We supply schools and small laboratories that teach biology at ordinary benches.
We need an optical microscope with one eyepiece and a digital camera, so that a teacher can show the class what the viewer sees.

1. Volume is 1,500 a year. Works cost should not exceed 280 euros.
2. Objective powers are 10x, 40x and 100x oil, changed quickly without losing the specimen.
3. Replacement optics must fit. Objectives have the RMS thread (20.32 mm x 36 threads an inch) and are made for a 160 mm tube and 0.17 mm cover glass. Eyepieces are 23.2 mm.
4. Eye and camera must see the specimen at the same time. The camera runs from one USB port (5 V, 500 mA), and a control on the microscope takes a still picture.
5. Many benches have no mains. The microscope must work by a window or a desk lamp, also with no computer attached.
6. Slides are 76 x 26 mm and 1.0 to 1.2 mm thick. The controls must bring every point of a centred 22 x 40 mm cover glass into view.
7. From focus, the gap between lens and slide must open by at least 40 mm. The coarse control needs no more than 12 N at its rim, and the setting must not drift.
8. Fine focus covers at least 1.5 mm, at no more than 0.15 mm a turn.
9. Pupils will run the lens into the slide. On a 1.2 mm slide with its cover glass, the force must stay below 3 N.
10. The viewing angle adjusts from upright to at least 40 degrees, stays where it is set, and the microscope does not tip over.
11. A hand may rest on the stage with 10 N. Stain, immersion oil and alcohol get spilt there.
12. Mass is at most 4.5 kg. Standing upright, at any setting, it fits a shelf space 280 mm long, 200 mm wide and 420 mm high.

# The design

**What pupils will do to it**

Three loads matter more than the optics' own weight: a hand on the stage, a lens driven into a slide, and a head that leans back over the foot. The fine control also sets a hard number, 0.15 mm a turn.

**Move the tube, keep the stage still**

Either the stage or the tube can move for focus. A moving stage would put the 10 N hand load on the focus drive, and its friction would have to hold that as well. I fix the stage to the arm and move the tube.

The stage sits on an aluminium bracket with two legs, each 12.5 x 6.5 mm. With 10 N at the stage's front edge, 90 mm from the legs' root, stress is 900 Nmm / 176 mm³ = 5 MPa, or 10 MPa if one leg takes it all; 6061-T6 yields at about 240 MPa. The stage is black phenolic, 9 mm thick, which stands up to stain, oil and alcohol.

**Where the camera goes**

A half-silvered plate at 45 degrees serves eye and camera together; a swinging mirror would serve only one at a time. The camera could stand on top, with the eyepiece at the side. It reaches 115.5 mm from the splitter, whose centre is at 298 mm, and the tube rises 23 mm: 436 mm, over the 420 mm limit. So the eyepiece goes on top and the camera at the side.

The splitter housing makes the distance from objective shoulder to eyepiece seat 170.5 mm instead of 160. A weak negative lens (f -350 mm) makes up most of this. It moves the image from 49 to 1/(1/49 - 1/350) = 57 mm above itself.

The camera slides 2.5 mm either way in a PVC sleeve, so that its picture can be matched to the eyepiece, and one screw clamps it.

**Light without mains**

A lamp fed by USB would go dark without a computer. A two-sided mirror, flat and concave, under a condenser with an iris works from a window or any lamp.

**Coarse focus: 51.5 mm by rack**

A 17-tooth pinion of module 0.5 drives a rack on the tube's dovetail rib. The pitch radius is 4.25 mm and the knob's rim 17.25 mm, so 12 N at the rim gives 49 N at the rack before friction. The whole microscope weighs only 37 N. The pinion turns in brass sleeves bored 0.3 mm off centre; turning them sets the mesh. Nuts draw the knobs against spring and drag washers, and that friction holds the tube.

**Fine focus through a lever**

A screw of 0.5 mm pitch acting directly would move the tube 0.5 mm a turn, over three times the limit. Instead its collar pushes the long leg of a hardened angle lever, 23.9 mm below the pivot, and the short leg lifts the slide 5.3 mm from it. Mid-travel this gives 0.5 x 5.3 / 23.9 = 0.11 mm a turn; the angles change it to between 0.10 and 0.12. Eighteen turns give 2.0 mm. A coil spring pressing down on the slide's lug keeps the contacts loaded.

The fine and coarse dovetails each have a brass gib with four screws, since play there would show in the image.

**Saving slides and front lenses**

A stop alone is not enough. It must let the user rack through focus on a 1 mm slide, so it is set 1 mm past that focus, and the fine drive can go about 1.1 mm lower still. The oil lens stands only 0.3 mm above the specimen. On a 1.2 mm slide with its cover, the overlap is 1 + 1.1 + 0.2 + 0.17 - 0.3 = 2.2 mm. The lenses of the 40x and 100x therefore sit in a 12 mm sleeve that gives way by 2.5 mm against a spring. The 10x ends 7.5 mm above the specimen and needs none.

**Three powers and a moving slide**

The objectives sit in a brass turret that turns about an inclined screw, and a leaf spring clicks into a notch for each. All three focus 35 mm below their shoulders, so the specimen stays near focus.

Clips would leave the slide to the fingers. I use a clamped-on attachment with a rack and pinion for each direction, travelling 50 x 25.2 mm. A sprung finger holds the slide. Its tip is 0.8 mm thick and tops out 1.1 mm above the stage, under the oil lens at 1.3 mm; at the full 2 mm it would be struck.

**Tilt joint and foot**

The foot is grey iron, for ballast low down. The arm is aluminium, because weight there adds to the tilt moment, which I estimate at 1.0 Nm at most.

Two nylon washers, pressed into the arm, rub on the foot's uprights. A hand's 10 N on the stage's front edge, 128 mm from the shaft, adds 1.3 Nm to the arm's 1.0, so the joint must hold more than 2.3. Disc springs 16 mm across, under the nuts, press with about 970 N and keep pressing as the washers settle. With friction of 0.2 at a mean radius of 7.6 mm, the joint holds 2 x 970 x 0.2 x 7.6 = 2.9 Nm. Springs of 12.5 mm would press with 590 N and hold only 1.8. A pin in a curved slot ends the swing at 0 and 45 degrees.

For tipping, the heel pad's inner edge lies 56 mm behind the shaft. Even with all 37 N taken at the shaft, 2.1 Nm resists 1.0. Turning the head back takes up to 2.9 + 1.0 = 3.9 Nm, which may lift the front of the foot: with the foot's own weight taken at the shaft, only 2.1 + 1.0 = 3.1 Nm holds it down. Until the foot is heavier or its heel longer, the instructions must say to hold it with the other hand.

**Making 1,500 a year**

- Foot, arm, condenser carrier and splitter housing are sand cast; die-casting tools would be hard to recover within 280 euros apiece at this volume. The castings need draft, and about 2 mm of stock on fitting faces.
- The stage is compression moulded round five brass inserts, with 1.5 degrees of draft.
- Camera shells are injection moulded in ABS with 2.2 mm walls.
- Slides and bars are milled, with dovetails open at the ends. Racks are milled too, and pinions are hobbed.
- Tubes, knobs and lens cells are turned; outside threads that end at a shoulder get a relief.

The condenser drive uses the same knob, nut, sleeve and washers as the coarse focus. Both high powers share barrel, sleeve and spring.

Lenses, mirrors, splitter, iris, washers, pins and standard screws are bought.

**Order of assembly**

1. Fit washers, lever, fine screw, condenser, stage and mirror to the arm.
2. Join arm and foot; set the tilt friction.
3. Clamp on the slide attachment.
4. Build tube, coarse drive, fine slide and nosepiece as one unit. Lower it into the arm's dovetail, then add gib, spring and cover.
5. Add splitter, housing and camera, then objectives and eyepiece.
6. Set the focus stop on a slide and match the camera to the eyepiece.

**Check against the brief**

1. Cost: not costed; every piece must be priced at 1,500 a year before release. Sand castings, shared drive parts and a turret running on a plain cone serve it.
2. Powers: 10x, 40x and 100x, met. Whether the specimen stays in view at each change is to be tested. The condenser reaches only about NA 0.75, so it does not fill the oil objective.
3. Fits: the eyepiece bore is 23.22 mm, met for inserts up to 29 mm long; longer ones strike the splitter's holder. The buyer has yet to say whether any are in use; if so, the eyepiece tube and correcting lens must change. Objectives that focus at 45 mm instead of 35 need a longer focus stop screw, set afresh. The RMS threads must be gauged on first articles.
4. Camera: the splitter serves eye and camera at once, met. The picture, the still button and the current, estimated at 150 mA, are to be tested. The sensor's footprint needs checking before boards are ordered, and the controller's software is still to be written.
5. No mains: the mirror needs none, met. Brightness at 100x by daylight, with half the light going to the camera, is to be tested.
6. Cover glass: met along its length. Across it, nominal sizes leave only 0.2 mm to spare at the rear edge, which tolerances from arm to slide holder can use up. These must be added up, and the slide's back stops moved forward to suit, since the front edge has 3 mm to spare; then to be tested. The rearmost 1.8 mm of the slide itself, and about 13 mm at each end, cannot be viewed.
7. Coarse focus: opens 50.5 mm, met. Rim force is estimated at 7 to 9 N upward; it and drift depend on how nuts and gib are set, to be tested.
8. Fine focus: 2.0 mm, at most 0.12 mm a turn, met.
9. Force on the slide: estimated at 1.8 N at most, to be tested.
10. Tilt: 45 degrees, range met. Holding, and tipping with the head left as set, have margin on paper, to be tested. Without a hand on it, the foot is likely to lift while the head is turned back (3.9 Nm against 3.1): open, it needs more weight or a longer heel, and then a test.
11. Hand load: met for strength, and upright, where the pin takes it. With the arm tilted slightly, 10 N at the front edge adds up to 1.3 Nm to the arm's own 1.0, and the joint holds 2.9: met on paper, with the friction to be tested. Resistance to spills is to be tested.
12. Mass 3.8 kg; 251 x 175 x 373 mm over all travels: met.

Other trade-offs: the thin finger yields under a knock of about 6 N at its tip, so it still needs a harder metal than free-cutting brass, and the condenser and stage slides have no gibs to take up wear.

design.py (build123d, millimetres) builds the pieces and their assembly, and ends with product, the parts list, where each made piece names the folder of its shop programs. Part 1 of 3:

FILE: design.py
"""Straight-tube microscope with a side camera. The optical axis is the z axis."""
import functools
import math
from collections import namedtuple

from build123d import *


# Stand
FOOT_H, FOOT_PAD, FOOT_WALL, HEEL_X, TOE_X = 18, 2, 6, -133, 65.5
TILT_X, TILT_Z, TILT_D, TILT_RANGE = -68, 68, 10, 45
UPRIGHT_R, UPRIGHT_IN, UPRIGHT_OUT, UPRIGHT_SLOT_Z = 14, 13, 23.2, 40
TILT_SEAT_Y, TILT_NUT_T, TILT_THREAD, DISC, DISC_H = 16, 5.5, (8, 0.75), (16, 8.2, 0.9), 1  # a disc spring, 1.25 high when free, lies under each nut
STOP_R, STOP_D, STOP_DEPTH = 16.5, 5, 7  # tilt stop pin in the far upright
ARM_HALF, ARM_BACK, ARM_BACK_R, ARM_HEEL_R, WASHER_Y = 12, (12, 127), 126, 25, 11
WASHER_D, WASHER_GRIP = 20, 0.1  # each friction washer is pressed into a recess of the arm and rubs on its upright
HEAD_X, HEAD_LOW, HEAD_TOP, TAIL_X, TAIL_Z, TAIL_TOP, STOCK, DRAFT = -35, 159, 233, -42, 20, 92, 2, 1.5
STAGE_Z, STAGE_T, STAGE_L, STAGE_W, STAGE_HOLE, STAGE_CONE, INSERT_L = 104, 9, 120, 116, 18, 38, 6
STAGE_SCREWS = [(x, side * y) for x, y in ((-36, 20.5), (0, 28)) for side in (-1, 1)]
BRACKET_H, BRACKET_LEG, BRACKET_BRIDGE, BRACKET_GAP = 13.5, 6.5, 12, 43
LIP_L, LIP_T = 5, 4.5  # the lip of the bracket lies on a seat in the arm, which squares the stage
BRACKET_SCREWS = [(y, -8.5) for y in (-6, 6)]
# Fine focus
FINE_X, FINE_Z, FINE_PITCH, FINE_TURNS, DRUM_Y = -48.5, 172.5, 0.5, 18, 13.5
FINE_KNOB_Y, FINE_KNOB_SCREW, FINE_FLAT = 23, 8, 2.2
POCKET_HALF, POCKET_X, POCKET_Z, WAY_NECK, WAY_DEPTH = 7, -49.8, FINE_Z - 3, 14.4, 4
LEVER_Y, LEVER_Z, LEVER_T, LEVER_BORE = 2, FINE_Z + 29, 2.5, 4.02  # pivoted on the far side, so that fine and coarse knobs turn the same way
LEVER_NOSE, LEVER_KNEE, LEVER_TOE = (2.7, -23.9, 1.2), (4, -19, 1.2), (5.3, 4, 1.5)
LUG_Z, LUG_H, LUG_SEAT, SPRING_X, SPRING_D = LEVER_Z + LEVER_TOE[1] + LEVER_TOE[2], 8, 1.5, -44.5, 7
FINE_WIRE, FINGER_WIRE, FINGER_SPRING_D = 0.7, 0.35, 3
SPRING_L = HEAD_TOP - (LUG_Z + LUG_H - LUG_SEAT)
SLIDE_X, SLIDE_SCREWS, COVER_T, COVER_SCREWS = HEAD_X + 0.2, (-47, 9), 2.5, [(-45.5, y) for y in (-9.5, 9.5)]
# Gibs of the fine and the coarse slide, on the far side: their screws are set until only the grease film is left
GIB_L, GIB_W, GIB_ROOM, GIB_X, GIB_SEAT, GIB_SCREW_X, GIB_PITCH, FILM = 70, 1.3, 1.5, (0.2, 3.9), 2.3, 2.2, 21, 0.005
GIB_SCREWS, FINE_GIB_Z = [(k - 1.5) * GIB_PITCH for k in range(4)], HEAD_LOW + 0.5 + GIB_L / 2
# Rack guides of tube and condenser: x from the rib's base, z from the pinion
MODULE, TEETH, PLAY, SLOPE = 0.5, 17, 0.03, math.tan(math.radians(30))
RIB_T, RIB_NECK, RIB_GAP, RACK_T, RACK_W, GROOVE_W = 5, 12, 1, 3, 5, 6
PINION_X = RIB_T + RACK_T - MODULE + MODULE * TEETH / 2
RIB_STOP_Y, RIB_SLOT, STOP_SEAT = 5.1, 1.5, 13.8  # stop screw in a slot of the rib
SLEEVE_D, ECCENTRIC, BLOCK_HALF, SLEEVE_END, SLEEVE_SCREW_Y = 10.5, 0.3, 12, 22, 7.5  # eccentrics set the mesh; their bore clears the pinion's tips
WAVE_H, DRAG_T = 0.6, 1.6  # friction springs and drag washers
KNOB_WAVE, TURRET_WAVE, SMALL_WAVE = (6, 12, 0.2), (6, 12, 0.1), (4, 8, 0.1)  # shaft, outside, thickness
KNOB_Y, KNOB_L, NUT_T, SQUARE, CENTRE_DEPTH = SLEEVE_END + DRAG_T + WAVE_H, 14.8, 4, 4.4, 1.3
SQUARE_Y = (KNOB_Y - 0.5, KNOB_Y + KNOB_L - NUT_T - 1.1)  # the knob slides on it, so that its nut sets the drag
Guide = namedtuple("Guide", "x z rib rack teeth rib_screws rack_screws stop travel play gib")
COARSE = Guide(-17, 219, (-53, 61), (-53, 61), (-24, 30), (-21, 43), (-47, 55), -19, (-31, 22), FILM, GIB_ROOM)
SUBSTAGE = Guide(TAIL_X, 55, (-35, 24), (-20, 24), (-6, 12), (-27, 8), (-16, 21.5), -9.6, (-2, 16), PLAY, 0)
TUBE_TRAVEL = (-29.5, COARSE.travel[1])  # the focus stop is set 1 past the focus on a 1 mm slide
POST_ANGLE, POST_Z, POST_D, POST_L, POST_FLAT, POST_SCREW = 151, 269, 5, 9, 2.2, 5.5  # carries the focus stop, behind the rib
BLOCK_Z, BLOCK_T, CARRIER_Z, CARRIER_FACE, RING_R, RING_T, IRIS_SPIGOT = (-56, 15), COARSE.x - SLIDE_X, (-38, 9.5), STOP_SEAT, 23, 5, 34
CARRIER_BOSS, CARRIER_STEP = 19, -7.5
MIRROR_Z, MIRROR_R, MIRROR_T, MIRROR_TILT, GLASS_D, GLASS_T = 30, 23.5, 7, 42, 44, 1.5
FORK_T, FORK_W, FORK_R, DRIVER_SLOT = 2, 8, 20, (1, 0.8)
FORK_BACK, SHOULDER = -TAIL_X - CARRIER_FACE, FORK_T + WAVE_H
# Tube and nosepiece
TUBE_D, TUBE_Z, TUBE_TOP, NECK_D, SOCKET_D, SOCKET_L = 35, 178.5, 281, 23, 25, 15
APEX_Z, INCLINE, RIM, SEAT, TURRET_R, DISH_R, DISH_T, HUB_R = 226, 21, 45.5, 57.5, 31.5, 30.5, 5, 7
TURRET_IN, TURRET_OUT, FLANGE_SEAT, NECK_L = 52.5, 58.8, 50, 7  # inside of the nosepiece
RMS_D, RMS_CORE, RMS_PITCH, RMS_ANGLE, RMS_PLAY = 20.32, 19.45, 25.4 / 36, 55, 0.08  # RMS objective thread, ISO 8038: Whitworth form, the play is cut off the objective's flanks and crests
# Click stop: the curl of a leaf spring bears on both edges of a notch in the turret's rim
NOTCH_W, NOTCH_DEPTH, NOTCH_ANGLE, CURL_R, CURL = 2, 1, 165, 1.2, 270
LEAF_T, LEAF_FLAT, LEAF_Y, PAD_L, PAD_T, PAD_Y, LEAF_SCREWS = 0.3, 28.8, (-3, 4.5), 8.4, 3, (0.5, 4.5), [(-6, 2.5), (-2.4, 2.5)]
CURL_AT = sum(math.sqrt(r ** 2 - (NOTCH_W / 2) ** 2) for r in (TURRET_R, CURL_R + LEAF_T))
LEAF_L = math.sqrt(CURL_AT ** 2 - (LEAF_FLAT + PAD_T - CURL_R) ** 2)
LEAF_TURN = 180 - NOTCH_ANGLE + math.degrees(math.asin(LEAF_L / CURL_AT))
# Objectives for a 160 tube and a 0.17 cover glass, parfocal at 35: z from the shoulder
MOUNT_L, MOUNT_FLOOR, BARREL_D, BARREL_THREAD, BARREL_TOP, LOW_L, HIGH_L = 9, -2, 16, (15, 0.5), -4.5, 27.5, 31.7
Lens = namedtuple("Lens", "d z thick radius cement front", defaults=(0, 0))  # radii: of the back, between flint and crown, of the front
LOW = [Lens(7, -27, 3.2, 6.3, 7.6), Lens(9, -9.3, 2.5, 15.7, 27.7)]  # 10 x 0.25
DRY = [Lens(4, -34.15, 2.64, 2.59), Lens(6, -31.43, 4.39, 5.93, 8.54), Lens(6.6, -26.95, 2.9, 12, 4.74, 17.2)]  # 40 x 0.65
OIL = [Lens(3.4, -34.64, 1.2, 0.97), Lens(4.6, -33.36, 1.5, 2.8), Lens(5.6, -31.78, 2.94, 6.32, 3.89, 14.2), Lens(5.6, -28.76, 2.83, 89.7, 3.17, 11.9)]  # 100 x 1.25
# The high powers: cells stacked in a sleeve, which gives way against a spring
LENS_SLEEVE_D, LENS_SLEEVE_Z, SLEEVE_LIP, SLEEVE_FLANGE, NOSE_GIVE, NOSE_WIRE = 12, -33.6, -33.1, (-17, -15), 2.5, 0.7
CELL_D, CELL_THREAD, CELL_SHIFT, CELL_LEDGE, CENTRING_Z, STACK_TOP = 9.5, (10, 0.5), 0.2, 0.5, -30.6, -20
DRY_CELLS, OIL_CELLS, DRY_APERTURE, OIL_APERTURE, BEAD_PLATE = (-34.5, -31.8, -27.4), (-34.7, -32.2, -29.2), 5.55, 4.3, 0.3
# Beam splitter and eyepiece
PORT_Z, TEE_D, TEE_TOP, PORT_D, PORT_L, PORT_BORE, SPIGOT_L = 298, 34, 29, 32, 31, 18, 6
PORT_LENS = 4.4
TEE_LOW, TEE_SIDE_SCREW, TEE_BACK_SCREW, HOLDER_BORE = TUBE_TOP - PORT_Z, -3, -14.5, 15
WHITE_D, WHITE_BORE, WHITE_L = 32, 27.2, 35
SPIGOT_D, FOCUS_X, FOCUS_SLIDE, FOCUS_SEAT = WHITE_BORE - 0.1, 55, 5, 15.5  # the camera slides in the sleeve, and a screw clamps it
EYE_TUBE_L, EYEPIECE_D, EYE_COLLAR, EYE_LENS, FIELD_LENS, FIELD_STOP = 12, 23.2, 7, 2.5, -17.7, -13.5  # standard 23.2 eyepiece
IRIS_D, IRIS_H, IRIS_SWING, CELL_H, CELL_LENSES = 40, 8, 60, 19.5, (13, 19)
# Camera: z along its axis from the seam, y up
CAMERA_X, CAMERA_ROLL, WALL, NOSE_Z, NOSE_HOLE, BACK_Z = 103, 12, 2.2, -29, 16, 7.5
CAMERA_LENS, FILTER_Z, FOCUS_THREAD = 2.5, -4, (12, 0.5)  # z from the shell's nose
FRONT_ROWS = [(-24.5, 15.5, 15.5, 15.5, 2, 0), (-22, 18, 19, 18, 2.5, 0.05), (-19, 20.6, 21.4, 20, 3.6, 0.13), (-16, 21.9, 22.1, 21.9, 5, 0.2),
              (-12, 22.5, 22.4, 24, 6.3, 0.23), (-8, 22.7, 22.6, 25.5, 7, 0.24), (-4, 22.9, 22.8, 26.5, 7.5, 0.24), (0, 23, 23, 27, 8, 0.24)]
BACK_ROWS = [FRONT_ROWS[-1], (3, 22.7, 22.6, 26.6, 8, 0.24), (5.8, 21.8, 21.6, 25.3, 8, 0.24), (BACK_Z, 20.2, 20.2, 23.3, 8, 0.2)]
BOARD_Z, BOARD_T, BOARD_W, BOARD_R, BOARD_HOLE, BOSSES = -6.5, 1.2, 33, 3.5, 2.4, [(x, y) for x in (-12.5, 12.5) for y in (-12.5, 12.5)]
BUTTON_Z, BUTTON_D, BUTTON_Y, SWITCH_Y, CLICK, LASH, USB_Y = -9, 6, 18, 14.6, 0.25, 0.2, -13
BUTTON_SEAT, SWITCH_TIP = BUTTON_Y + LASH, SWITCH_Y + 2.1
# Mechanical stage: z from the stage's top
LIFT, BAR_TOP, STAGE_MODULE, TAIL_NECK, TAIL_DEPTH, SLIDE_W = 0.3, 10, 0.4, 3.6, 3, 12.5
BAR_MID, MESH = (LIFT + BAR_TOP) / 2, TAIL_DEPTH - STAGE_MODULE + STAGE_MODULE * TEETH / 2
BASE_X, BASE_END, RAIL_X, RAIL_Y, LAP_Z = (-61.5, -50.5), 23, -99, (-29, -22), 7.5
CLAMP_X, PIN_D = sum(BASE_X) / 2, 2.5
BASE_PINS = [(BASE_X[1] - 4, y) for y in (-15, 15)]  # two diameters from the edge of the stage
LAP_SCREWS = [(CLAMP_X + x, sum(RAIL_Y) / 2) for x in (-2.8, 2.8)]
CARRIAGE_X, FLANGE_X, FLANGE_T, SIDE_SCREWS, NEAR_Y = -95, -49, 3.5, (-45, -37.5), RAIL_Y[0] - SLIDE_W
BAR_X, BAR_Y, GUIDE_END, TICK = (-21, -16.5), (-64.5, 56.5), 37.5, 0.15
GUIDE_X, X_KNOB, Y_KNOB = BAR_X[0] - SLIDE_W, (-71, RAIL_Y[0] - MESH), (BAR_X[0] - MESH, -18)
X_TEETH, Y_TEETH, CROSS_SCREWS, CROSS_MID, HEAD_R, RELIEF_DEPTH = (-17, 12), (-28, 18), (-61, 46), 11, 1.9, TAIL_DEPTH + 1.6
PLATE_T, PLATE_SCREW, PINION_FLOOR, STAGE_KNOB_SCREW = 2.5, 7, 2, 3
STAGE_KNOB_Z = BAR_TOP + PLATE_T + WAVE_H
X_TRAVEL, Y_TRAVEL = (BASE_X[1] - GUIDE_X, -BAR_X[1] - BARREL_D / 2 - 0.3), (-19, 31)  # the cross bar stops short of the objective
JAW_T, JAW_X, JAW_Y, HOLDER_X, HOLDER_Y = 2, -10, (-50.5, -37), -12, (22, 42.5)  # for a 76 x 26 glass slide
FIXED_JAW_T, THIN_T, THIN_FROM, TONGUE_END = 1.5, 0.8, 7, 27  # low enough for an objective to swing over them in focus
JAW_CORNER = 5  # cut off the back stop, where the nose of an objective swings past
JAW_SCREWS, HOLDER_SCREWS = [[(sum(BAR_X) / 2, y) for y in ys] for ys in ((-47.5, -40), (26, 38))]
FINGER, FINGER_SWING, HOLDER_TOP, FINGER_SPRING, SEAT_X = (-10.5, 47), 32, 4.5, (53.3, 4.5), (-19, -9.5)

X, Y, Z = Vector(1, 0, 0), Vector(0, 1, 0), Vector(0, 0, 1)
CUT = Mode.SUBTRACT
SINK = {1.8: 3.8, 2.2: 4.6, 3.4: 6.9}  # countersinks by clearance hole; the heads lie 0.1 deep
PITCH = {1.6: 0.35, 2: 0.4, 2.5: 0.45, 3: 0.5, 4: 0.7, 5: 0.8}
Bore = namedtuple("Bore", "at along d depth through pitch ream sink head")
Thread = namedtuple("Thread", "male d pitch start end")
cuts = []


def piece(make):
    """Keeps a piece's holes and threads with it, for its programs."""
    @functools.cache
    @functools.wraps(make)
    def kept(*sizes):
        cuts.clear()
        part = make(*sizes)
        part.bores, part.threads = ([c for c in cuts if isinstance(c, kind)] for kind in (Bore, Thread))
        return part
    return kept


def facing(at, way):
    return Plane(origin=at, z_dir=way).location


def block(x, y, z, mode=Mode.ADD):
    with Locations((min(x), min(y), min(z))):
        Box(*(abs(b - a) for a, b in (x, y, z)), align=Align.MIN, mode=mode)


def prism(plane, points, span, mode=Mode.ADD):
    with BuildSketch(plane.offset(min(span))) as outline:
        with BuildLine():
            Polyline(*points, close=True)
        make_face()
    extrude(outline.sketch, abs(span[1] - span[0]), dir=plane.z_dir, mode=mode)


def turn(z, *rows, mode=Mode.ADD, at=Location()):
    """A round body from z on: (d, to z) is a cylinder, (d, to d, to z) a cone."""
    points = [(0, z)]
    for *d, to in rows:
        points += [(d[0] / 2, z), (d[-1] / 2, to)]
        z = to
    with BuildPart() as body:
        with BuildSketch(Plane.XZ):
            with BuildLine():
                Polyline(*dict.fromkeys(points + [(0, z)]), close=True)
            make_face()
        revolve(axis=Axis.Z)
    add(at * body.part, mode=mode)


def stud(d, pitch, shoulder, tip):
    """An outside thread with its relief and lead."""
    way, root = math.copysign(1, tip - shoulder), round(d - 1.4 * pitch, 1)
    start = shoulder + way * max(round(1.6 * pitch, 1), 1.1)
    turn(shoulder, (root, start), (d, tip - way * (d - root) / 2), (d, root, tip))
    cuts.append(Thread(True, d, pitch, Z * start, Z * tip))


def nut(d, pitch, start, end):
    turn(start, (d, end), mode=CUT)
    cuts.append(Thread(False, d, pitch, Z * start, Z * end))


def holes(points, along, d, depth, through=False, tap=False, ream=False, sink=False, head=(0, 0)):
    """Drilled holes. tap: True or a fine pitch; sink: countersunk; head: a counterbore's diameter and depth."""
    pitch, sink = PITCH[d] if tap is True else tap, sink and SINK[d]
    rows = [(sink, d, (sink - d) / 2)] if sink else [head] if head[0] else []
    rows += [(d, depth)] + [(d - pitch, depth + 2 * pitch)] * bool(pitch and not through)
    for at in map(Vector, points):
        turn(0, *rows, mode=CUT, at=facing(at, along))
        cuts.append(Bore(at, along, d, depth, through, pitch, ream, sink, head))
        if pitch:
            cuts.append(Thread(False, d, pitch, at + along * head[1], at + along * depth))


def dovetail(face, depth, neck, mid=0, male=False):
    """The section of a 60 degree dovetail that widens from face over depth; a male one has a land at its edges."""
    land = 0.3 * male
    wide, end = neck / 2 + (abs(depth) - land) * SLOPE, face + depth
    side = [(face, neck / 2), (end - math.copysign(land, depth), wide), (end, wide)]
    return list(dict.fromkeys([(u, mid + v) for u, v in side] + [(u, mid - v) for u, v in side[::-1]]))


def pinion_teeth(module, span):
    """Involute teeth of 20 degrees, one of them along +x."""
    pitch_r, angle = module * TEETH / 2, math.radians(20)
    base, tip, root = pitch_r * math.cos(angle), pitch_r + module, pitch_r - 1.25 * module
    involute = lambda a: math.tan(a) - a
    half = lambda r: (math.pi / 2 - 0.05) / TEETH + involute(angle) - involute(math.acos(min(base / r, 1)))
    flank = lambda r, side: (r * math.cos(half(r)), side * r * math.sin(half(r)))
    with BuildSketch() as tooth:
        with BuildLine():
            for side in (1, -1):
                ThreePointArc(*[flank(r, side) for r in (base, pitch_r + module / 4, tip)])
            ThreePointArc(flank(tip, 1), (tip, 0), flank(tip, -1))
            Polyline(flank(base, 1), (0, 0), flank(base, -1))
        make_face()
    with BuildSketch(Plane.XY.offset(span[0])) as wheel:
        Circle(root)
        with PolarLocations(0, TEETH):
            add(tooth.sketch)
    extrude(wheel.sketch, span[1] - span[0])


def rack_teeth(plane, module, tips, mesh, gaps):
    """Cuts the gaps first to last, counted from the one at mesh along the plane's x; the tips lie at y = tips."""
    slope, step = math.tan(math.radians(20)), math.pi * module
    mouth, floor = step / 4 + module * slope, step / 4 - 1.25 * module * slope
    side = [(-mouth, 0), (-floor, -2.25 * module), (floor, -2.25 * module), (mouth, 0)]
    comb = [(mesh + k * step + u, tips + v) for k in range(gaps[0], gaps[1] + 1) for u, v in side]
    prism(plane, comb + [(comb[-1][0], tips + 1), (comb[0][0], tips + 1)], (-15, 15), CUT)


def centre_hole(z):
    turn(z, (2 * SLOPE * CENTRE_DEPTH, 0, z - math.copysign(CENTRE_DEPTH, z)), mode=CUT)


def driver_slot(z, width, depth):
    block((-20, 20), (-width / 2, width / 2), (z - depth, z + 1), CUT)


# ---- Stand

def foot_plan():
    with BuildSketch() as plan:
        with BuildLine():
            heel = JernArc((HEEL_X, 0), (0, -1), 45, 52)
            flank = JernArc(heel @ 1, heel % 1, 130, 20)
            leg = TangentArc(flank @ 1, (TOE_X, -59), tangent=flank % 1)
            Line(leg @ 1, (TOE_X, -40))
            ThreePointArc((TOE_X, -40), (11, -37), (-51, -20))
            Line((-51, -20), (-51, 0))
            mirror(about=Plane.XZ)
        make_face()
        fillet([v for v in plan.vertices() if v.X > TOE_X - 1], 8)
        fillet([v for v in plan.vertices() if abs(v.X + 51) < 0.1 and v.Y], 6)
    return plan.sketch


def foot_hollow():
    with BuildPart() as hollow:
        with BuildSketch():
            add(foot_plan())
            offset(amount=-FOOT_WALL)
        extrude(amount=FOOT_H - FOOT_WALL, dir=Z, taper=2)
        fillet(hollow.edges().group_by(Axis.Z)[-1], 1.5)
    return hollow.part


def foot_casting():
    with BuildPart() as uprights:
        with BuildSketch(Plane.XZ):
            with BuildLine():
                crown = CenterArc((TILT_X, TILT_Z), UPRIGHT_R, 1, 149)
                Polyline(crown @ 1, crown @ 1 + crown % 1 * 68, crown @ 0 - crown % 0 * 52, crown @ 0)
            make_face()
        extrude(amount=UPRIGHT_OUT + 1, both=True)
        lean = 70 * math.tan(math.radians(1))
        prism(Plane.YZ, [(-UPRIGHT_OUT, 17), (UPRIGHT_OUT, 17), (UPRIGHT_OUT - lean, 87), (lean - UPRIGHT_OUT, 87)], (-120, 0), Mode.INTERSECT)
        gap = UPRIGHT_IN - STOCK - lean / 2
        prism(Plane.YZ, [(-gap, 16), (gap, 16), (gap + lean, 86), (-gap - lean, 86)], (-120, 0), CUT)
    with BuildPart() as foot:
        extrude(foot_plan(), FOOT_H, dir=Z, taper=2)
        fillet(foot.edges().group_by(Axis.Z)[-1], 1.5)
        prism(Plane.XZ, [(-124, 0), (-121, FOOT_PAD), (41, FOOT_PAD), (44, 0)], (-80, 80), CUT)
        add(uprights.part)
        fillet([e for e in foot.edges().filter_by(Axis.X) if abs(e.center().Z - FOOT_H) < 0.01 and abs(e.center().Y) < UPRIGHT_OUT], 2)
    return foot.part


@piece
def make_foot():
    with BuildPart() as foot:
        add(foot_casting())
        add(foot_hollow(), mode=CUT)
        block((-120, -40), (-UPRIGHT_IN, UPRIGHT_IN), (UPRIGHT_SLOT_Z, 90), CUT)
        holes([(TILT_X, -UPRIGHT_OUT, TILT_Z)], Y, TILT_D, 2 * UPRIGHT_OUT, through=True, ream=True, head=(17.4, UPRIGHT_OUT - TILT_SEAT_Y))
        holes([(TILT_X, UPRIGHT_OUT, TILT_Z)], -Y, 17.4, UPRIGHT_OUT - TILT_SEAT_Y)
        holes([(TILT_X, UPRIGHT_OUT, TILT_Z - STOP_R)], -Y, STOP_D + PLAY, UPRIGHT_OUT - UPRIGHT_IN, through=True, ream=True)
    return foot.part

def arm_casting():
    top, front, tail = HEAD_TOP + STOCK, HEAD_X + STOCK, TAIL_X + STOCK
    with BuildSketch(Plane.XZ) as side:
        with BuildLine():
            back = CenterArc(ARM_BACK, ARM_BACK_R, 180 - math.degrees(math.asin((top - ARM_BACK[1]) / ARM_BACK_R)), 93)
            heel = RadiusArc(back @ 1, (-51, 50), -ARM_HEEL_R)
            Polyline(heel @ 1, (-51, TAIL_Z), (tail, TAIL_Z), (tail, TAIL_TOP), (-91, TAIL_TOP), (-91, 163.5), (-63, 163.5), (-58, HEAD_LOW),
                     (front, HEAD_LOW), (front, top), back @ 0)
        make_face()
        for corner, radius in (((-91, 163.5), 19), ((-91, TAIL_TOP), 10), ((-63, 163.5), 5), ((-51, 50), 3)):
            fillet(side.vertices().sort_by_distance(corner)[0], radius)
    with BuildPart() as arm:
        extrude(side.sketch, ARM_HALF, dir=Y, taper=DRAFT)
        fillet(arm.faces().sort_by(Axis.Y)[-1].edges(), 1.2)
        turn(ARM_HALF - 1, (25.4, 25, DRUM_Y + 1.5), at=facing((FINE_X, 0, FINE_Z), Y))
        mirror(about=Plane.XZ)
    return arm.part


def stop_slot():
    with BuildSketch() as slot:
        SlotArc(Edge.make_circle(STOP_R, Plane((TILT_X, TILT_Z, 0)), 270 - TILT_RANGE, 270), STOP_D + 0.1)
    return slot.sketch


@piece
def make_arm():
    with BuildPart() as arm:
        add(arm_casting())
        wide = (-20, 20)
        block((HEAD_X, 0), wide, (150, 240), CUT)
        block((-70, 0), wide, (HEAD_TOP, 240), CUT)
        block((TAIL_X, 0), wide, (0, 100), CUT)
        block((TAIL_X - LIP_L - 0.5, 0), wide, (STAGE_Z - STAGE_T - LIP_T, 100), CUT)
        prism(Plane.XY, dovetail(HEAD_X, -WAY_DEPTH - FILM, WAY_NECK + 2 * FILM), (150, 240), CUT)
        holes([(HEAD_X - GIB_SCREW_X, ARM_HALF, FINE_GIB_Z + z) for z in GIB_SCREWS], -Y, 2, 4.3, through=True, tap=True)
        with BuildSketch(Plane.YZ.offset(POCKET_X)):
            with Locations((0, POCKET_Z)):
                RectangleRounded(2 * POCKET_HALF, 80, 4.5, align=(Align.CENTER, Align.MIN))
        extrude(amount=20, mode=CUT)
        extrude(Plane.XZ.offset(-ARM_HALF) * stop_slot(), STOP_DEPTH, mode=CUT)
        for way in (Y, -Y):
            holes([way * (DRUM_Y + 1.5) + (FINE_X, 0, FINE_Z)], -way, 26, 1.5)
            holes([way * ARM_HALF + (TILT_X, 0, TILT_Z)], -way, WASHER_D - WASHER_GRIP, ARM_HALF - WASHER_Y)
        holes([(TILT_X, -WASHER_Y, TILT_Z)], Y, TILT_D, 2 * WASHER_Y, through=True, ream=True)
        holes([(FINE_X, -DRUM_Y, FINE_Z)], Y, 14, 2 * DRUM_Y, through=True, tap=0.75)
        holes([(POCKET_X, LEVER_Y, LEVER_Z)], -X, 3, 6, tap=True)
        holes([(x, y, HEAD_TOP) for x, y in COVER_SCREWS], -Z, 2, 5, tap=True)
        holes([(TAIL_X, y, STAGE_Z - STAGE_T + z) for y, z in BRACKET_SCREWS], -X, 5, 10, tap=True)
        holes([(TAIL_X, 0, SUBSTAGE.z + z) for z in SUBSTAGE.rib_screws], -X, 3, 6, tap=True)
    return arm.part


@piece
def make_tilt_shaft():
    shoulder, end = TILT_SEAT_Y - 0.8, TILT_SEAT_Y + DISC_H + TILT_NUT_T
    with BuildPart() as shaft:
        turn(-shoulder, (TILT_D - PLAY, shoulder))
        for way in (1, -1):
            stud(*TILT_THREAD, shoulder * way, end * way)
        centre_hole(end)
    return shaft.part


@piece
def make_pin_nut(d, thick, thread, pitch):
    """A round nut for a two-pin spanner."""
    with BuildPart() as ring:
        turn(0, (d, thick - 0.4), (d, d - 0.8, thick))
        nut(thread, pitch, 0, thick)
        holes([(x, 0, thick) for x in (-(d + thread) / 4, (d + thread) / 4)], -Z, 2, 2.5)
    return ring.part


def make_tilt_nut():
    return make_pin_nut(17, TILT_NUT_T, *TILT_THREAD)


def make_knob_nut():
    return make_pin_nut(14, NUT_T, 4, PITCH[4])


@piece
def make_stage_bracket():
    with BuildPart() as bracket:
        with BuildSketch():
            with Locations((TAIL_X - LIP_L, 0)):
                RectangleRounded(49 + LIP_L, 68, 4, align=(Align.MIN, Align.CENTER))
            with Locations((TAIL_X + BRACKET_BRIDGE, 0)):
                RectangleRounded(60, BRACKET_GAP, 4.5, align=(Align.MIN, Align.CENTER), mode=CUT)
        extrude(amount=-BRACKET_LEG)
        block((TAIL_X - LIP_L, TAIL_X), (-40, 40), (-LIP_T, -BRACKET_LEG), CUT)
        block((TAIL_X, TAIL_X + BRACKET_BRIDGE), (-16, 16), (0, -BRACKET_H))
        holes([(x, y, -BRACKET_LEG) for x, y in STAGE_SCREWS], Z, 4.5, BRACKET_LEG, through=True)
        holes([(TAIL_X + BRACKET_BRIDGE, y, z) for y, z in BRACKET_SCREWS], -X, 5.5, BRACKET_BRIDGE, through=True)
    return bracket.part


def stage_inserts():
    """Mouth, way in, thread and outside diameter of each moulded-in brass insert."""
    return [(Vector(x, y, -STAGE_T), Z, 4, 5) for x, y in STAGE_SCREWS] + [(Vector(CLAMP_X, 0, 0), -Z, 3, 4)]


def stage_moulding():
    with BuildPart() as stage:
        with BuildSketch(Plane.XY.offset(-STAGE_T)) as plan:
            Rectangle(STAGE_L, STAGE_W)
            chamfer(plan.vertices().group_by(Axis.X)[-1], 9)
            fillet(plan.vertices(), 3)
        extrude(amount=STAGE_T, taper=DRAFT)
        fillet(stage.edges().group_by(Axis.Z)[-1], 0.8)
        turn(-STAGE_T, (STAGE_CONE, STAGE_HOLE, -1.5), (STAGE_HOLE, STAGE_HOLE - 0.1, 0), mode=CUT)
        end = X_KNOB[0] + PLATE_SCREW + HEAD_R + X_TRAVEL[1]
        block((-STAGE_L, end), (X_KNOB[1] - 2.5, X_KNOB[1] + 2.5), (-2.2, 0), CUT)  # the carriage's stop screw runs in it
    return stage.part


@piece
def make_stage():
    with BuildPart() as stage:
        add(stage_moulding())
        for at, way, _, d in stage_inserts():
            turn(0, (d, INSERT_L), mode=CUT, at=facing(at, way))
        holes([(*at, 0) for at in BASE_PINS], -Z, PIN_D + 0.1, 5)
    return stage.part


# ---- Fine focus

@piece
def make_fine_slide():
    thick = SLIDE_X - HEAD_X + WAY_DEPTH
    with BuildPart() as slide:
        neck = WAY_NECK - GIB_ROOM - 2 * (thick - WAY_DEPTH) * SLOPE
        prism(Plane.XY, dovetail(0, -thick, neck, -GIB_ROOM / 2, male=True), (HEAD_LOW + 2 - COARSE.z, HEAD_TOP - 1.6 - COARSE.z))
        holes([(-thick, 0, z) for z in SLIDE_SCREWS], X, 3.4, thick, through=True, sink=True)
        holes([(0, 0, LUG_Z + 3.5 - COARSE.z)], -X, 3.4, thick, through=True, sink=True)
    return slide.part


def gib_section():
    """From the mouth of the way, on the slide's flank."""
    return [(-x, x * SLOPE + y) for x, y in ((GIB_X[0], 0), (GIB_X[0], GIB_W), (GIB_X[1], GIB_W), (GIB_X[1], 0))]


@piece
def make_gib():
    with BuildPart() as gib:  # its screws stand in flat seats, which also hold it lengthwise
        prism(Plane.XY, gib_section(), (-GIB_L / 2, GIB_L / 2))
        holes([(-GIB_SCREW_X, GIB_SEAT + 1, z) for z in GIB_SCREWS], -Y, 2.1, 1)
    return gib.part


@piece
def make_lug():
    back, front = POCKET_X + 0.3 - SPRING_X, HEAD_X - WAY_DEPTH - SPRING_X
    with BuildPart() as lug:
        block((back, front), (0.2 - POCKET_HALF, POCKET_HALF - 0.2), (0, LUG_H))
        holes([(0, 0, LUG_H)], -Z, SPRING_D + 0.5, LUG_SEAT)
        holes([(front, 0, 3.5)], -X, 3, front - back, through=True, tap=True)
    return lug.part


@piece
def make_lever():
    hub = (0, 0, 4)
    with BuildPart() as lever:
        with BuildSketch() as outline:
            for (x0, y0, r0), (x1, y1, r1) in ((hub, LEVER_KNEE), (LEVER_KNEE, LEVER_NOSE), (hub, LEVER_TOE)):
                way, lean = math.atan2(y1 - y0, x1 - x0), math.acos((r0 - r1) / math.hypot(x1 - x0, y1 - y0))
                ends = ((x0, y0, r0, -1), (x1, y1, r1, -1), (x1, y1, r1, 1), (x0, y0, r0, 1))
                Polygon(*[(x + r * math.cos(way + s * lean), y + r * math.sin(way + s * lean)) for x, y, r, s in ends], align=None)
            for x, y, r in (hub, LEVER_KNEE, LEVER_NOSE, LEVER_TOE):
                with Locations((x, y)):
                    Circle(r)
        extrude(amount=LEVER_T)
        turn(0, (LEVER_BORE, LEVER_T), mode=CUT)
    return lever.part


@piece
def make_pivot_screw():
    with BuildPart() as screw:
        turn(0, (4 - PLAY, SHOULDER), (8, SHOULDER + 1.2), (8, 7.4, SHOULDER + 1.5))
        stud(3, PITCH[3], 0, -4.5)
        driver_slot(SHOULDER + 1.5, *DRIVER_SLOT)
    return screw.part


@piece
def make_fine_drum(threaded):
    inner, floor, end = POCKET_HALF - DRUM_Y, 4.5, 14.5
    with BuildPart() as drum:  # knurled outside
        turn(0, (25, 11.5), (25, 19, end))
        stud(14, 0.75, 0, inner)
        turn(floor, (17.4, end), mode=CUT)
        if threaded:
            nut(6, FINE_PITCH, inner, floor)
        else:
            turn(inner, (6, floor), mode=CUT)
    return drum.part


def make_fine_nut():
    return make_fine_drum(True)


def make_fine_bush():
    return make_fine_drum(False)


@piece
def make_fine_screw():
    half, face = POCKET_HALF - FINE_PITCH * FINE_TURNS / 2, LEVER_NOSE[0] - LEVER_NOSE[2] - LEVER_Y
    with BuildPart() as screw:  # its collar pushes the lever and stops the travel
        turn(-half, (12.8, face), (7, half), (6 - PLAY, FINE_KNOB_Y))
        stud(6, FINE_PITCH, -half, -FINE_KNOB_Y)
        for way in (1, -1):
            turn(way * FINE_KNOB_Y, (5 - PLAY, way * (FINE_KNOB_Y + 11)))
            centre_hole(way * (FINE_KNOB_Y + 11))
            flat = way * (FINE_KNOB_Y + FINE_KNOB_SCREW)
            block((FINE_FLAT, 3), (-3, 3), (flat - 2, flat + 2), CUT)
    return screw.part


@piece
def make_fine_knob():
    with BuildPart() as knob:  # knurled
        turn(0, (17, 17), (17, 16, 17.5))
        turn(0, (5, 12), mode=CUT)
        holes([(8.5, 0, FINE_KNOB_SCREW)], -X, 3, 7, through=True, tap=True)
    return knob.part


@piece
def make_top_cover():
    with BuildPart() as cover:
        with BuildSketch() as plan:
            with Locations((HEAD_X - 0.2 - SPRING_X, 0)):
                Rectangle(24.5, 23.6, align=(Align.MAX, Align.CENTER))
            fillet(plan.vertices().group_by(Axis.X)[0], 10)
            fillet(plan.vertices().group_by(Axis.X)[-1], 1.5)
        extrude(amount=COVER_T, taper=3)
        fillet(cover.edges().group_by(Axis.Z)[-1], 0.6)
        turn(0, (5, 4.6, -1.5))  # centres the spring
        turn(-1.5, (2.6, 2.4, 0), mode=CUT)
        with Locations([(x - SPRING_X, y) for x, y in COVER_SCREWS]):
            with Locations(Z * COVER_T):
                CounterSinkHole(1.1, SINK[2.2] / 2, counter_sink_angle=90)
    return cover.part


# ---- Rack guides: coarse focus and condenser

def rib(guide):
    with BuildPart() as bar:
        prism(Plane.XY, dovetail(0, RIB_T, RIB_NECK - 2 * RIB_GAP * SLOPE, male=True), guide.rib)
        extrude(Plane.YZ.offset(RIB_T) * rib_slot(guide), -RIB_SLOT, mode=CUT)
        holes([(RIB_T, 0, z) for z in guide.rib_screws], -X, 3.4, RIB_T, through=True, sink=True)
        holes([(RIB_T, 0, z) for z in guide.rack_screws], -X, 2, RIB_T, through=True, tap=True)
    return bar.part


def rib_slot(guide):
    way = 1 if guide is SUBSTAGE else -1  # the condenser's stop screw moves, the tube's stands still
    with BuildSketch() as slot:
        with Locations((RIB_STOP_Y, guide.stop + way * sum(guide.travel) / 2)):
            SlotOverall(guide.travel[1] - guide.travel[0] + 2, 2.2, rotation=90)
    return slot.sketch


def rack(guide):
    with BuildPart() as bar:
        block((RIB_T, RIB_T + RACK_T), (-RACK_W / 2, RACK_W / 2), guide.rack)
        rack_teeth(Plane.ZX, MODULE, RIB_T + RACK_T, 0, guide.teeth)
        holes([(RIB_T + RACK_T, 0, z) for z in guide.rack_screws], -X, 2.2, RACK_T, through=True, sink=True)
    return bar.part


@piece
def make_tube_rib():
    return rib(COARSE)


@piece
def make_condenser_rib():
    return rib(SUBSTAGE)


@piece
def make_tube_rack():
    return rack(COARSE)


@piece
def make_condenser_rack():
    return rack(SUBSTAGE)


def guide_ways(guide, span, back):
    """The dovetail, the rack's groove and the hole of the stop screw."""
    prism(Plane.XY, dovetail(RIB_GAP, RIB_T - RIB_GAP + guide.play, RIB_NECK + guide.gib + 2 * guide.play, -guide.gib / 2), span, CUT)
    block((RIB_T, RIB_T + RACK_T + 0.3), (-GROOVE_W / 2, GROOVE_W / 2), span, CUT)
    holes([(back, RIB_STOP_Y, guide.stop)], -X, 2, back - RIB_T, through=True, tap=True, head=(4.2 * (back > STOP_SEAT), back - STOP_SEAT))


@piece
def make_pinion_block():
    with BuildPart() as body:
        block((RIB_GAP, BLOCK_T), (-BLOCK_HALF, BLOCK_HALF), BLOCK_Z)
        guide_ways(COARSE, BLOCK_Z, BLOCK_T)
        holes([(PINION_X, BLOCK_HALF, ECCENTRIC)], -Y, SLEEVE_D, 2 * BLOCK_HALF, through=True, ream=True)
        holes([(PINION_X, y, BLOCK_Z[1]) for y in (-SLEEVE_SCREW_Y, SLEEVE_SCREW_Y)], -Z, 3, 11, through=True, tap=True)
        holes([(BLOCK_T, 0, z) for z in SLIDE_SCREWS], -X, 3, 6.8, tap=True)
        holes([(RIB_GAP + GIB_SCREW_X, -BLOCK_HALF, sum(BLOCK_Z) / 2 + z) for z in GIB_SCREWS], Y, 2, 4.3, through=True, tap=True)
    return body.part


@piece
def make_eccentric_sleeve():
    with BuildPart() as sleeve:
        turn(GROOVE_W / 2 + 0.2, (SLEEVE_D - PLAY, BLOCK_HALF), (12.4, SLEEVE_END))
        holes([(ECCENTRIC, 0, SLEEVE_END)], -Z, 6, SLEEVE_END - GROOVE_W / 2, through=True, ream=True)
    return sleeve.part


def pinion_shaft(both):
    """The turned blank; each knob sits on a square."""
    seat, end = SQUARE_Y[1], KNOB_Y + KNOB_L
    with BuildPart() as shaft:
        turn(-seat if both else -BLOCK_HALF - PLAY, (6 - PLAY, -GROOVE_W / 2), (MODULE * (TEETH + 2), GROOVE_W / 2), (6 - PLAY, seat))
        for way in (1, -1)[:1 + both]:
            stud(4, PITCH[4], way * seat, way * end)
            centre_hole(way * end)
        if not both:
            holes([(0, 0, -BLOCK_HALF - PLAY)], Z, 4, 6.2, tap=True)
    return shaft.part


def pinion(both):
    with BuildPart() as shaft:
        add(pinion_shaft(both))
        block((-6, 6), (-6, 6), (-GROOVE_W / 2, GROOVE_W / 2), CUT)
        pinion_teeth(MODULE, (-GROOVE_W / 2, GROOVE_W / 2))
        for way in (1, -1)[:1 + both]:
            with BuildSketch(Plane.XY.offset(way * SQUARE_Y[0])):
                Circle(4)
                Rectangle(SQUARE, SQUARE, mode=CUT)
            extrude(amount=way * (SQUARE_Y[1] - SQUARE_Y[0]), mode=CUT)
    return shaft.part


@piece
def make_coarse_pinion():
    return pinion(True)


@piece
def make_condenser_pinion():
    return pinion(False)


def knob_blank():
    with BuildPart() as knob:  # its rim is knurled
        turn(0, (13, 3), (13, 33, KNOB_L - 6.4), (34.5, KNOB_L - 0.6), (34.5, 33.3, KNOB_L))
        turn(0, (SQUARE + 0.05, KNOB_L - NUT_T), (14.4, KNOB_L), mode=CUT)
    return knob.part


@piece
def make_coarse_knob():
    with BuildPart() as knob:
        add(knob_blank())
        Box(SQUARE + 0.05, SQUARE + 0.05, 2 * KNOB_L, mode=CUT)
    return knob.part


def carrier_casting():
    with BuildPart() as carrier:
        for reach, front in ((CARRIER_Z[0], CARRIER_FACE + STOCK), (CARRIER_STEP + 0.5, CARRIER_BOSS), (CARRIER_Z[1], CARRIER_BOSS)):
            with BuildSketch():
                with Locations((RIB_GAP - STOCK, 0)):
                    RectangleRounded(front - RIB_GAP + STOCK, 2 * BLOCK_HALF + 2, 1.5, align=(Align.MIN, Align.CENTER))
            extrude(amount=abs(reach), dir=Z * math.copysign(1, reach), taper=1)
        with BuildSketch():
            with Locations((-TAIL_X, 0)):
                Circle(RING_R)
            with Locations((22, 0)):
                Rectangle(12, 22)
            with Locations((-TAIL_X, 0)):
                Circle(IRIS_SPIGOT / 2 - STOCK, mode=CUT)
        extrude(amount=RING_T + 1.5, taper=2)
    return carrier.part


@piece
def make_condenser_carrier():
    with BuildPart() as carrier:
        add(carrier_casting())
        wide, span = (-30, 30), (CARRIER_Z[0] - 1, CARRIER_Z[1] + 1)
        block((-5, RIB_GAP), wide, span, CUT)
        block((CARRIER_FACE, 20), wide, (span[0], CARRIER_STEP), CUT)
        block((CARRIER_BOSS, 70), wide, (RING_T, span[1]), CUT)
        guide_ways(SUBSTAGE, span, CARRIER_FACE)
        holes([(-TAIL_X, 0, RING_T)], -Z, IRIS_SPIGOT, RING_T, through=True)
        block((0, CARRIER_BOSS), (BLOCK_HALF, wide[1]), (CARRIER_STEP, span[1]), CUT)  # the sleeve's shoulder bears on this flat
        holes([(PINION_X, BLOCK_HALF, ECCENTRIC)], -Y, SLEEVE_D, BLOCK_HALF + 0.1 + GROOVE_W / 2)
        holes([(PINION_X, -GROOVE_W / 2, 0)], -Y, 6.8, BLOCK_HALF + 1 - GROOVE_W / 2, through=True)
        holes([(PINION_X, -BLOCK_HALF - 1, 0)], Y, 9, 1)
        holes([(PINION_X, SLEEVE_SCREW_Y, CARRIER_Z[1])], -Z, 3, 5.5, through=True, tap=True)
        holes([(CARRIER_FACE, 0, MIRROR_Z - SUBSTAGE.z)], -X, 3, CARRIER_FACE - RIB_T - RACK_T, through=True, tap=True)
        holes([ring_screw(RING_R)], -ring_screw(1) + ring_screw(0), 2.5, RING_R - IRIS_SPIGOT / 2 + 0.2, through=True, tap=True)
    return carrier.part


def ring_screw(r):
    return Vector(-TAIL_X, 0, RING_T / 2) + (X * r).rotate(Axis.Z, -82)


@piece
def make_condenser_cell():
    with BuildPart() as cell:
        turn(0, (35, 10), (35, 15, CELL_H))
        stud(32, 0.75, 0, -4)
        turn(-4, (28, 6), (20.1, CELL_LENSES[0]), (12.1, CELL_LENSES[1]), (10.6, CELL_H), mode=CUT)
    return cell.part


@piece
def make_mirror_rim():
    with BuildPart() as rim:
        half = MIRROR_T / 2
        turn(-half, (2 * MIRROR_R - 0.8, 2 * MIRROR_R, 0.4 - half), (2 * MIRROR_R, half - 0.4), (2 * MIRROR_R, 2 * MIRROR_R - 0.8, half))
        turn(-half, (GLASS_D + 0.2, 1.3 - half), (36, half - 1.3), (GLASS_D + 0.2, half), mode=CUT)
        for way in (Y, -Y):
            holes([way * MIRROR_R], -way, 3, MIRROR_R - 17.9, through=True, tap=True)
    return rim.part


@piece
def make_mirror_fork():
    with BuildPart() as fork:
        with BuildSketch() as plan:
            for inset, mode in ((0, Mode.ADD), (FORK_T, CUT)):
                RectangleRounded(2 * (FORK_BACK - inset), 2 * (MIRROR_R + FORK_T - inset), FORK_R + FORK_T - inset, mode=mode)
            split(bisect_by=Plane.YZ, keep=Keep.BOTTOM)
        extrude(amount=FORK_W / 2, both=True)
        for way in (Y, -Y):
            turn(MIRROR_R, (FORK_W, MIRROR_R + FORK_T), at=facing((0, 0, 0), way))
        for way in (Y, -Y):
            holes([way * (MIRROR_R + FORK_T)], -way, 4, FORK_T, through=True, ream=True)
        holes([X * -FORK_BACK], X, 4, FORK_T, through=True, ream=True)
    return fork.part

# ---- Tube and nosepiece

def post_plane():
    """On the tube's wall: z outward, x up."""
    out = X.rotate(Axis.Z, POST_ANGLE)
    return Plane(out * TUBE_D / 2 + Z * POST_Z, x_dir=Z, z_dir=out)


@piece
def make_body_tube():
    top = TUBE_TOP - TUBE_Z
    with BuildPart() as tube:
        turn(0, (NECK_D, NECK_L), (TUBE_D - 2.4, TUBE_D, NECK_L + 1.2), (TUBE_D, top - 0.8), (TUBE_D, TUBE_D - 1.6, top))
        turn(12, (22, top - SOCKET_L), (SOCKET_D, top), mode=CUT)
        nut(18, 0.75, 0, 12)
        block((-20, COARSE.x), (-10, 10), (0, top), CUT)
        holes([(COARSE.x, 0, COARSE.z + z - TUBE_Z) for z in COARSE.rib_screws], X, 3, 6.2, through=True, tap=True)
        holes([(0, TUBE_D / 2, top - SOCKET_L / 2)], -Y, 3, 5.2, through=True, tap=True)
        holes([post_plane().origin - Z * TUBE_Z], -post_plane().z_dir, POST_D, 5.4, through=True, ream=True)
    return tube.part


@piece
def make_stop_post():
    with BuildPart() as post:  # pressed in, with a flat for the lock nut
        turn(-4.7, (POST_D - 0.4, POST_D + 0.025, -4.3), (POST_D + 0.025, 0), (6, POST_L))
        block((POST_FLAT, 3), (-3, 3), (1.5, POST_L), CUT)
        holes([(POST_FLAT, 0, POST_SCREW)], -X, 3, POST_FLAT + 3, through=True, tap=True)
    return post.part


def cone(r, distance):
    """The height at radius r of the nosepiece's cone that lies so far from the apex along each port."""
    return RIM - (distance - r * math.sin(math.radians(INCLINE))) / math.cos(math.radians(INCLINE))


def port(k, distance):
    """A place on the axis of port k, z toward the eyepiece."""
    return Rot(Z=120 * k) * Pos(Z=RIM) * Rot(Y=INCLINE) * Pos(Z=-distance)


def leaf_place():
    """On the dish's flat: x along the leaf, y along the nosepiece's axis, z outward."""
    return Rot(Z=-LEAF_TURN) * Plane((-LEAF_FLAT, 0, 0), x_dir=-Y, z_dir=-X).location


def dish_blank():
    low = cone(HUB_R, TURRET_IN) + PLAY
    with BuildPart() as dish:
        turn(low, (2 * HUB_R, 2 * HUB_R + 2 * (0.1 - low) / math.tan(math.radians(INCLINE)), 0.1), (2 * DISH_R, 1), (2 * DISH_R, 2 * DISH_R - 3, DISH_T))
        holes([(0, 0, low)], Z, 4, 7.5, tap=True)
    return dish.part


@piece
def make_dish():
    up = Z.rotate(Axis.Y, INCLINE)
    with BuildPart() as dish:
        add(dish_blank())
        seat = APEX_Z - TUBE_Z
        holes([port(0, 34).position], -up, TUBE_D + 0.6, seat - NECK_L + 0.2 - 34)
        holes([port(0, seat - NECK_L).position], -up, 18.2, NECK_L + 5, through=True, head=(NECK_D + 0.4, NECK_L))
        holes([port(0, 53).position], up, 21.4, 53 - FLANGE_SEAT)
        add(leaf_place() * Box(40, 20, 5, align=(Align.CENTER, Align.CENTER, Align.MIN), mode=Mode.PRIVATE), mode=CUT)
        holes([(leaf_place() * Pos(*at)).position for at in LEAF_SCREWS], X.rotate(Axis.Z, -LEAF_TURN), 1.6, 3.4, tap=True)
    return dish.part


@piece
def make_nose_sleeve():
    with BuildPart() as sleeve:
        turn(-1.2, (21, 0))
        stud(18, 0.75, 0, 11)
        turn(-1.2, (14, 11), mode=CUT)
        holes([(x, 0, -1.2) for x in (-8.9, 8.9)], Z, 1.5, 0.8)
    return sleeve.part


def turret_blank():
    low, floor = cone(HUB_R, TURRET_OUT), cone(HUB_R, TURRET_IN)
    with BuildPart() as turret:
        turn(low, (2 * HUB_R, 2 * TURRET_R, cone(TURRET_R, TURRET_OUT)), (2 * TURRET_R, 0))
        turn(low, (6, floor), (2 * HUB_R, 2 * HUB_R - 2 * floor / math.tan(math.radians(INCLINE)), 0), mode=CUT)
    return turret.part


@piece
def make_turret():
    with BuildPart() as turret:  # runs on its greased cone, not on balls
        add(turret_blank())
        for k in range(3):
            up = Z.rotate(Axis.Y, INCLINE).rotate(Axis.Z, 120 * k)
            holes([port(k, SEAT + 2).position], up, RMS_D, 9, through=True, tap=RMS_PITCH, head=(24.4, 2))
        with BuildSketch():
            with PolarLocations(TURRET_R - NOTCH_DEPTH, 3, NOTCH_ANGLE):
                SlotOverall(3 * NOTCH_W, NOTCH_W, align=(Align.MIN, Align.CENTER))
        extrude(amount=-8, mode=CUT)
    return turret.part


@piece
def make_centre_screw():
    under = cone(HUB_R, TURRET_IN) + PLAY - cone(HUB_R, TURRET_OUT) + WAVE_H
    with BuildPart() as screw:
        turn(0, (6 - PLAY, under), (12, under + 1.5), (12, 10, under + 2.5))
        stud(4, PITCH[4], 0, -6)
        driver_slot(under + 2.5, *DRIVER_SLOT)
    return screw.part


@piece
def make_leaf_pad():
    with BuildPart() as pad:
        block((-PAD_L, 0), PAD_Y, (0, PAD_T))
        holes([(*at, PAD_T) for at in LEAF_SCREWS], -Z, 1.8, PAD_T, through=True)
    return pad.part


@piece
def make_detent_leaf():
    with BuildPart() as leaf:  # as it sits; free, its tip stands 0.9 further in
        block((-PAD_L, LEAF_L), LEAF_Y, (0, LEAF_T))
        tip = leaf.faces().sort_by(Axis.X)[-1]
        revolve(tip, Axis((LEAF_L, 0, -CURL_R), Y), CURL)
        with Locations(LEAF_SCREWS):
            Hole(0.9, 1)
    return leaf.part


# ---- Objectives

@piece
def make_objective_mount():
    with BuildPart() as mount:  # knurled ring, RMS thread
        turn(-MOUNT_L, (18, -6.8), (23.2, 24, -6.4), (24, 0))
        stud(RMS_D, RMS_PITCH, 0, 4.5)
        turn(-MOUNT_L, (BARREL_THREAD[0] - BARREL_THREAD[1], MOUNT_FLOOR), (CELL_D, 4.5), mode=CUT)
        nut(*BARREL_THREAD, -MOUNT_L, BARREL_TOP + 0.5)
    return mount.part


def sag(radius, d):
    return radius and radius - math.sqrt(radius ** 2 - d ** 2 / 4)


@piece
def make_low_barrel():
    front, back = LOW
    with BuildPart() as barrel:
        turn(-LOW_L, (10, 13, 1.2 - LOW_L), (13, 2.5 - LOW_L), (BARREL_D - 1, BARREL_D, 3 - LOW_L), (BARREL_D, -MOUNT_L))
        stud(*BARREL_THREAD, -MOUNT_L, BARREL_TOP)
        turn(-LOW_L, (0.9 * front.d, front.z), (front.d + 0.05, front.z + 2), (0.9 * back.d, back.z), (back.d + 0.05, BARREL_TOP), mode=CUT)
    return barrel.part


@piece
def make_high_barrel():
    with BuildPart() as barrel:
        turn(-HIGH_L, (BARREL_D - 2, BARREL_D, 1 - HIGH_L), (BARREL_D, -MOUNT_L))
        stud(*BARREL_THREAD, -MOUNT_L, BARREL_TOP)
        turn(-HIGH_L, (LENS_SLEEVE_D, SLEEVE_FLANGE[0]), (LENS_SLEEVE_D + 1, BARREL_TOP), mode=CUT)
    return barrel.part


@piece
def make_lens_sleeve():
    d, (low, top) = LENS_SLEEVE_D - PLAY, SLEEVE_FLANGE
    with BuildPart() as sleeve:  # through its four holes the middle cell is pushed until a star shows no coma
        turn(LENS_SLEEVE_Z, (d - 2, d, LENS_SLEEVE_Z + 1), (d, low), (LENS_SLEEVE_D + 0.8, top))
        turn(LENS_SLEEVE_Z, (CELL_D - 1.5, SLEEVE_LIP), (CELL_D, top), mode=CUT)
        nut(*CELL_THREAD, STACK_TOP - 0.5, top)
        for way in (X, Y, -X, -Y):
            holes([way * d / 2 + Z * CENTRING_Z], -way, 1.2, 1.5, through=True)
    return sleeve.part


def lens_seat(lens, low, top):
    """The lens lies on a ledge, in a bore that centres it."""
    ledge = lens.d - CELL_LEDGE
    turn(low, (ledge, round(lens.z + sag(lens.front, ledge), 2)), (lens.d + 0.02, top), mode=CUT)


def cell_nose(tip, top):
    turn(tip, (6, CELL_D - 1.6, LENS_SLEEVE_Z), (CELL_D - 1.6, SLEEVE_LIP), (CELL_D - 0.01, top))


@piece
def make_dry_front_cell():
    with BuildPart() as cell:
        cell_nose(*DRY_CELLS[:2])
        lens_seat(DRY[0], *DRY_CELLS[:2])
    return cell.part


@piece
def make_oil_front_cell():
    bead, second = OIL[:2]
    shoulder = bead.z + BEAD_PLATE
    with BuildPart() as cell:  # the front lens goes in from outside, onto a shoulder, and lies below the metal
        cell_nose(*OIL_CELLS[:2])
        turn(OIL_CELLS[0], (bead.d + 0.02, shoulder), (2.6, shoulder + 0.3), mode=CUT)
        lens_seat(second, shoulder + 0.3, OIL_CELLS[1])
    return cell.part


@piece
def make_lens_cell(lens, low, top, play):
    with BuildPart() as cell:
        turn(low, (CELL_D - play, top))
        lens_seat(lens, low, top)
    return cell.part


def make_dry_middle_cell():
    return make_lens_cell(DRY[1], *DRY_CELLS[1:], CELL_SHIFT)


def make_oil_middle_cell():
    return make_lens_cell(OIL[2], *OIL_CELLS[1:], CELL_SHIFT)


def make_dry_back_cell():
    return make_lens_cell(DRY[2], DRY_CELLS[2], STACK_TOP, 0.01)


def make_oil_back_cell():
    return make_lens_cell(OIL[3], OIL_CELLS[2], STACK_TOP, 0.01)


@piece
def make_diaphragm(aperture):
    shoulder, top = SLEEVE_FLANGE[1] + 0.5, MOUNT_FLOOR - NOSE_GIVE
    with BuildPart() as tube:  # drawn tight by its slot, it clamps the cells, limits the aperture, guides the spring and ends its stroke
        turn(shoulder, (CELL_THREAD[0] + 0.4, top))
        stud(*CELL_THREAD, shoulder, STACK_TOP)
        turn(STACK_TOP, (aperture, STACK_TOP + 1), (7.5, top), mode=CUT)
        driver_slot(top, *DRIVER_SLOT)
    return tube.part


def make_dry_diaphragm():
    return make_diaphragm(DRY_APERTURE)


def make_oil_diaphragm():
    return make_diaphragm(OIL_APERTURE)


# ---- Beam splitter and eyepiece

def tee_casting():
    with BuildPart() as tee:
        turn(TEE_LOW - STOCK, (TEE_D, TEE_TOP + STOCK))
        turn(0, (PORT_D, PORT_L + SPIGOT_L + STOCK), at=Rot(Y=90))
        fillet(tee.edges().filter_by(GeomType.BSPLINE), 2)
        with BuildSketch(Plane.XZ):
            with Locations((-TEE_D, TEE_LOW - STOCK)):
                Rectangle(TEE_D + PORT_L + SPIGOT_L + STOCK, TEE_TOP - TEE_LOW + 2 * STOCK, align=Align.MIN)
        extrude(amount=TEE_D / 2 + 1, both=True, taper=DRAFT, mode=Mode.INTERSECT)
    return tee.part
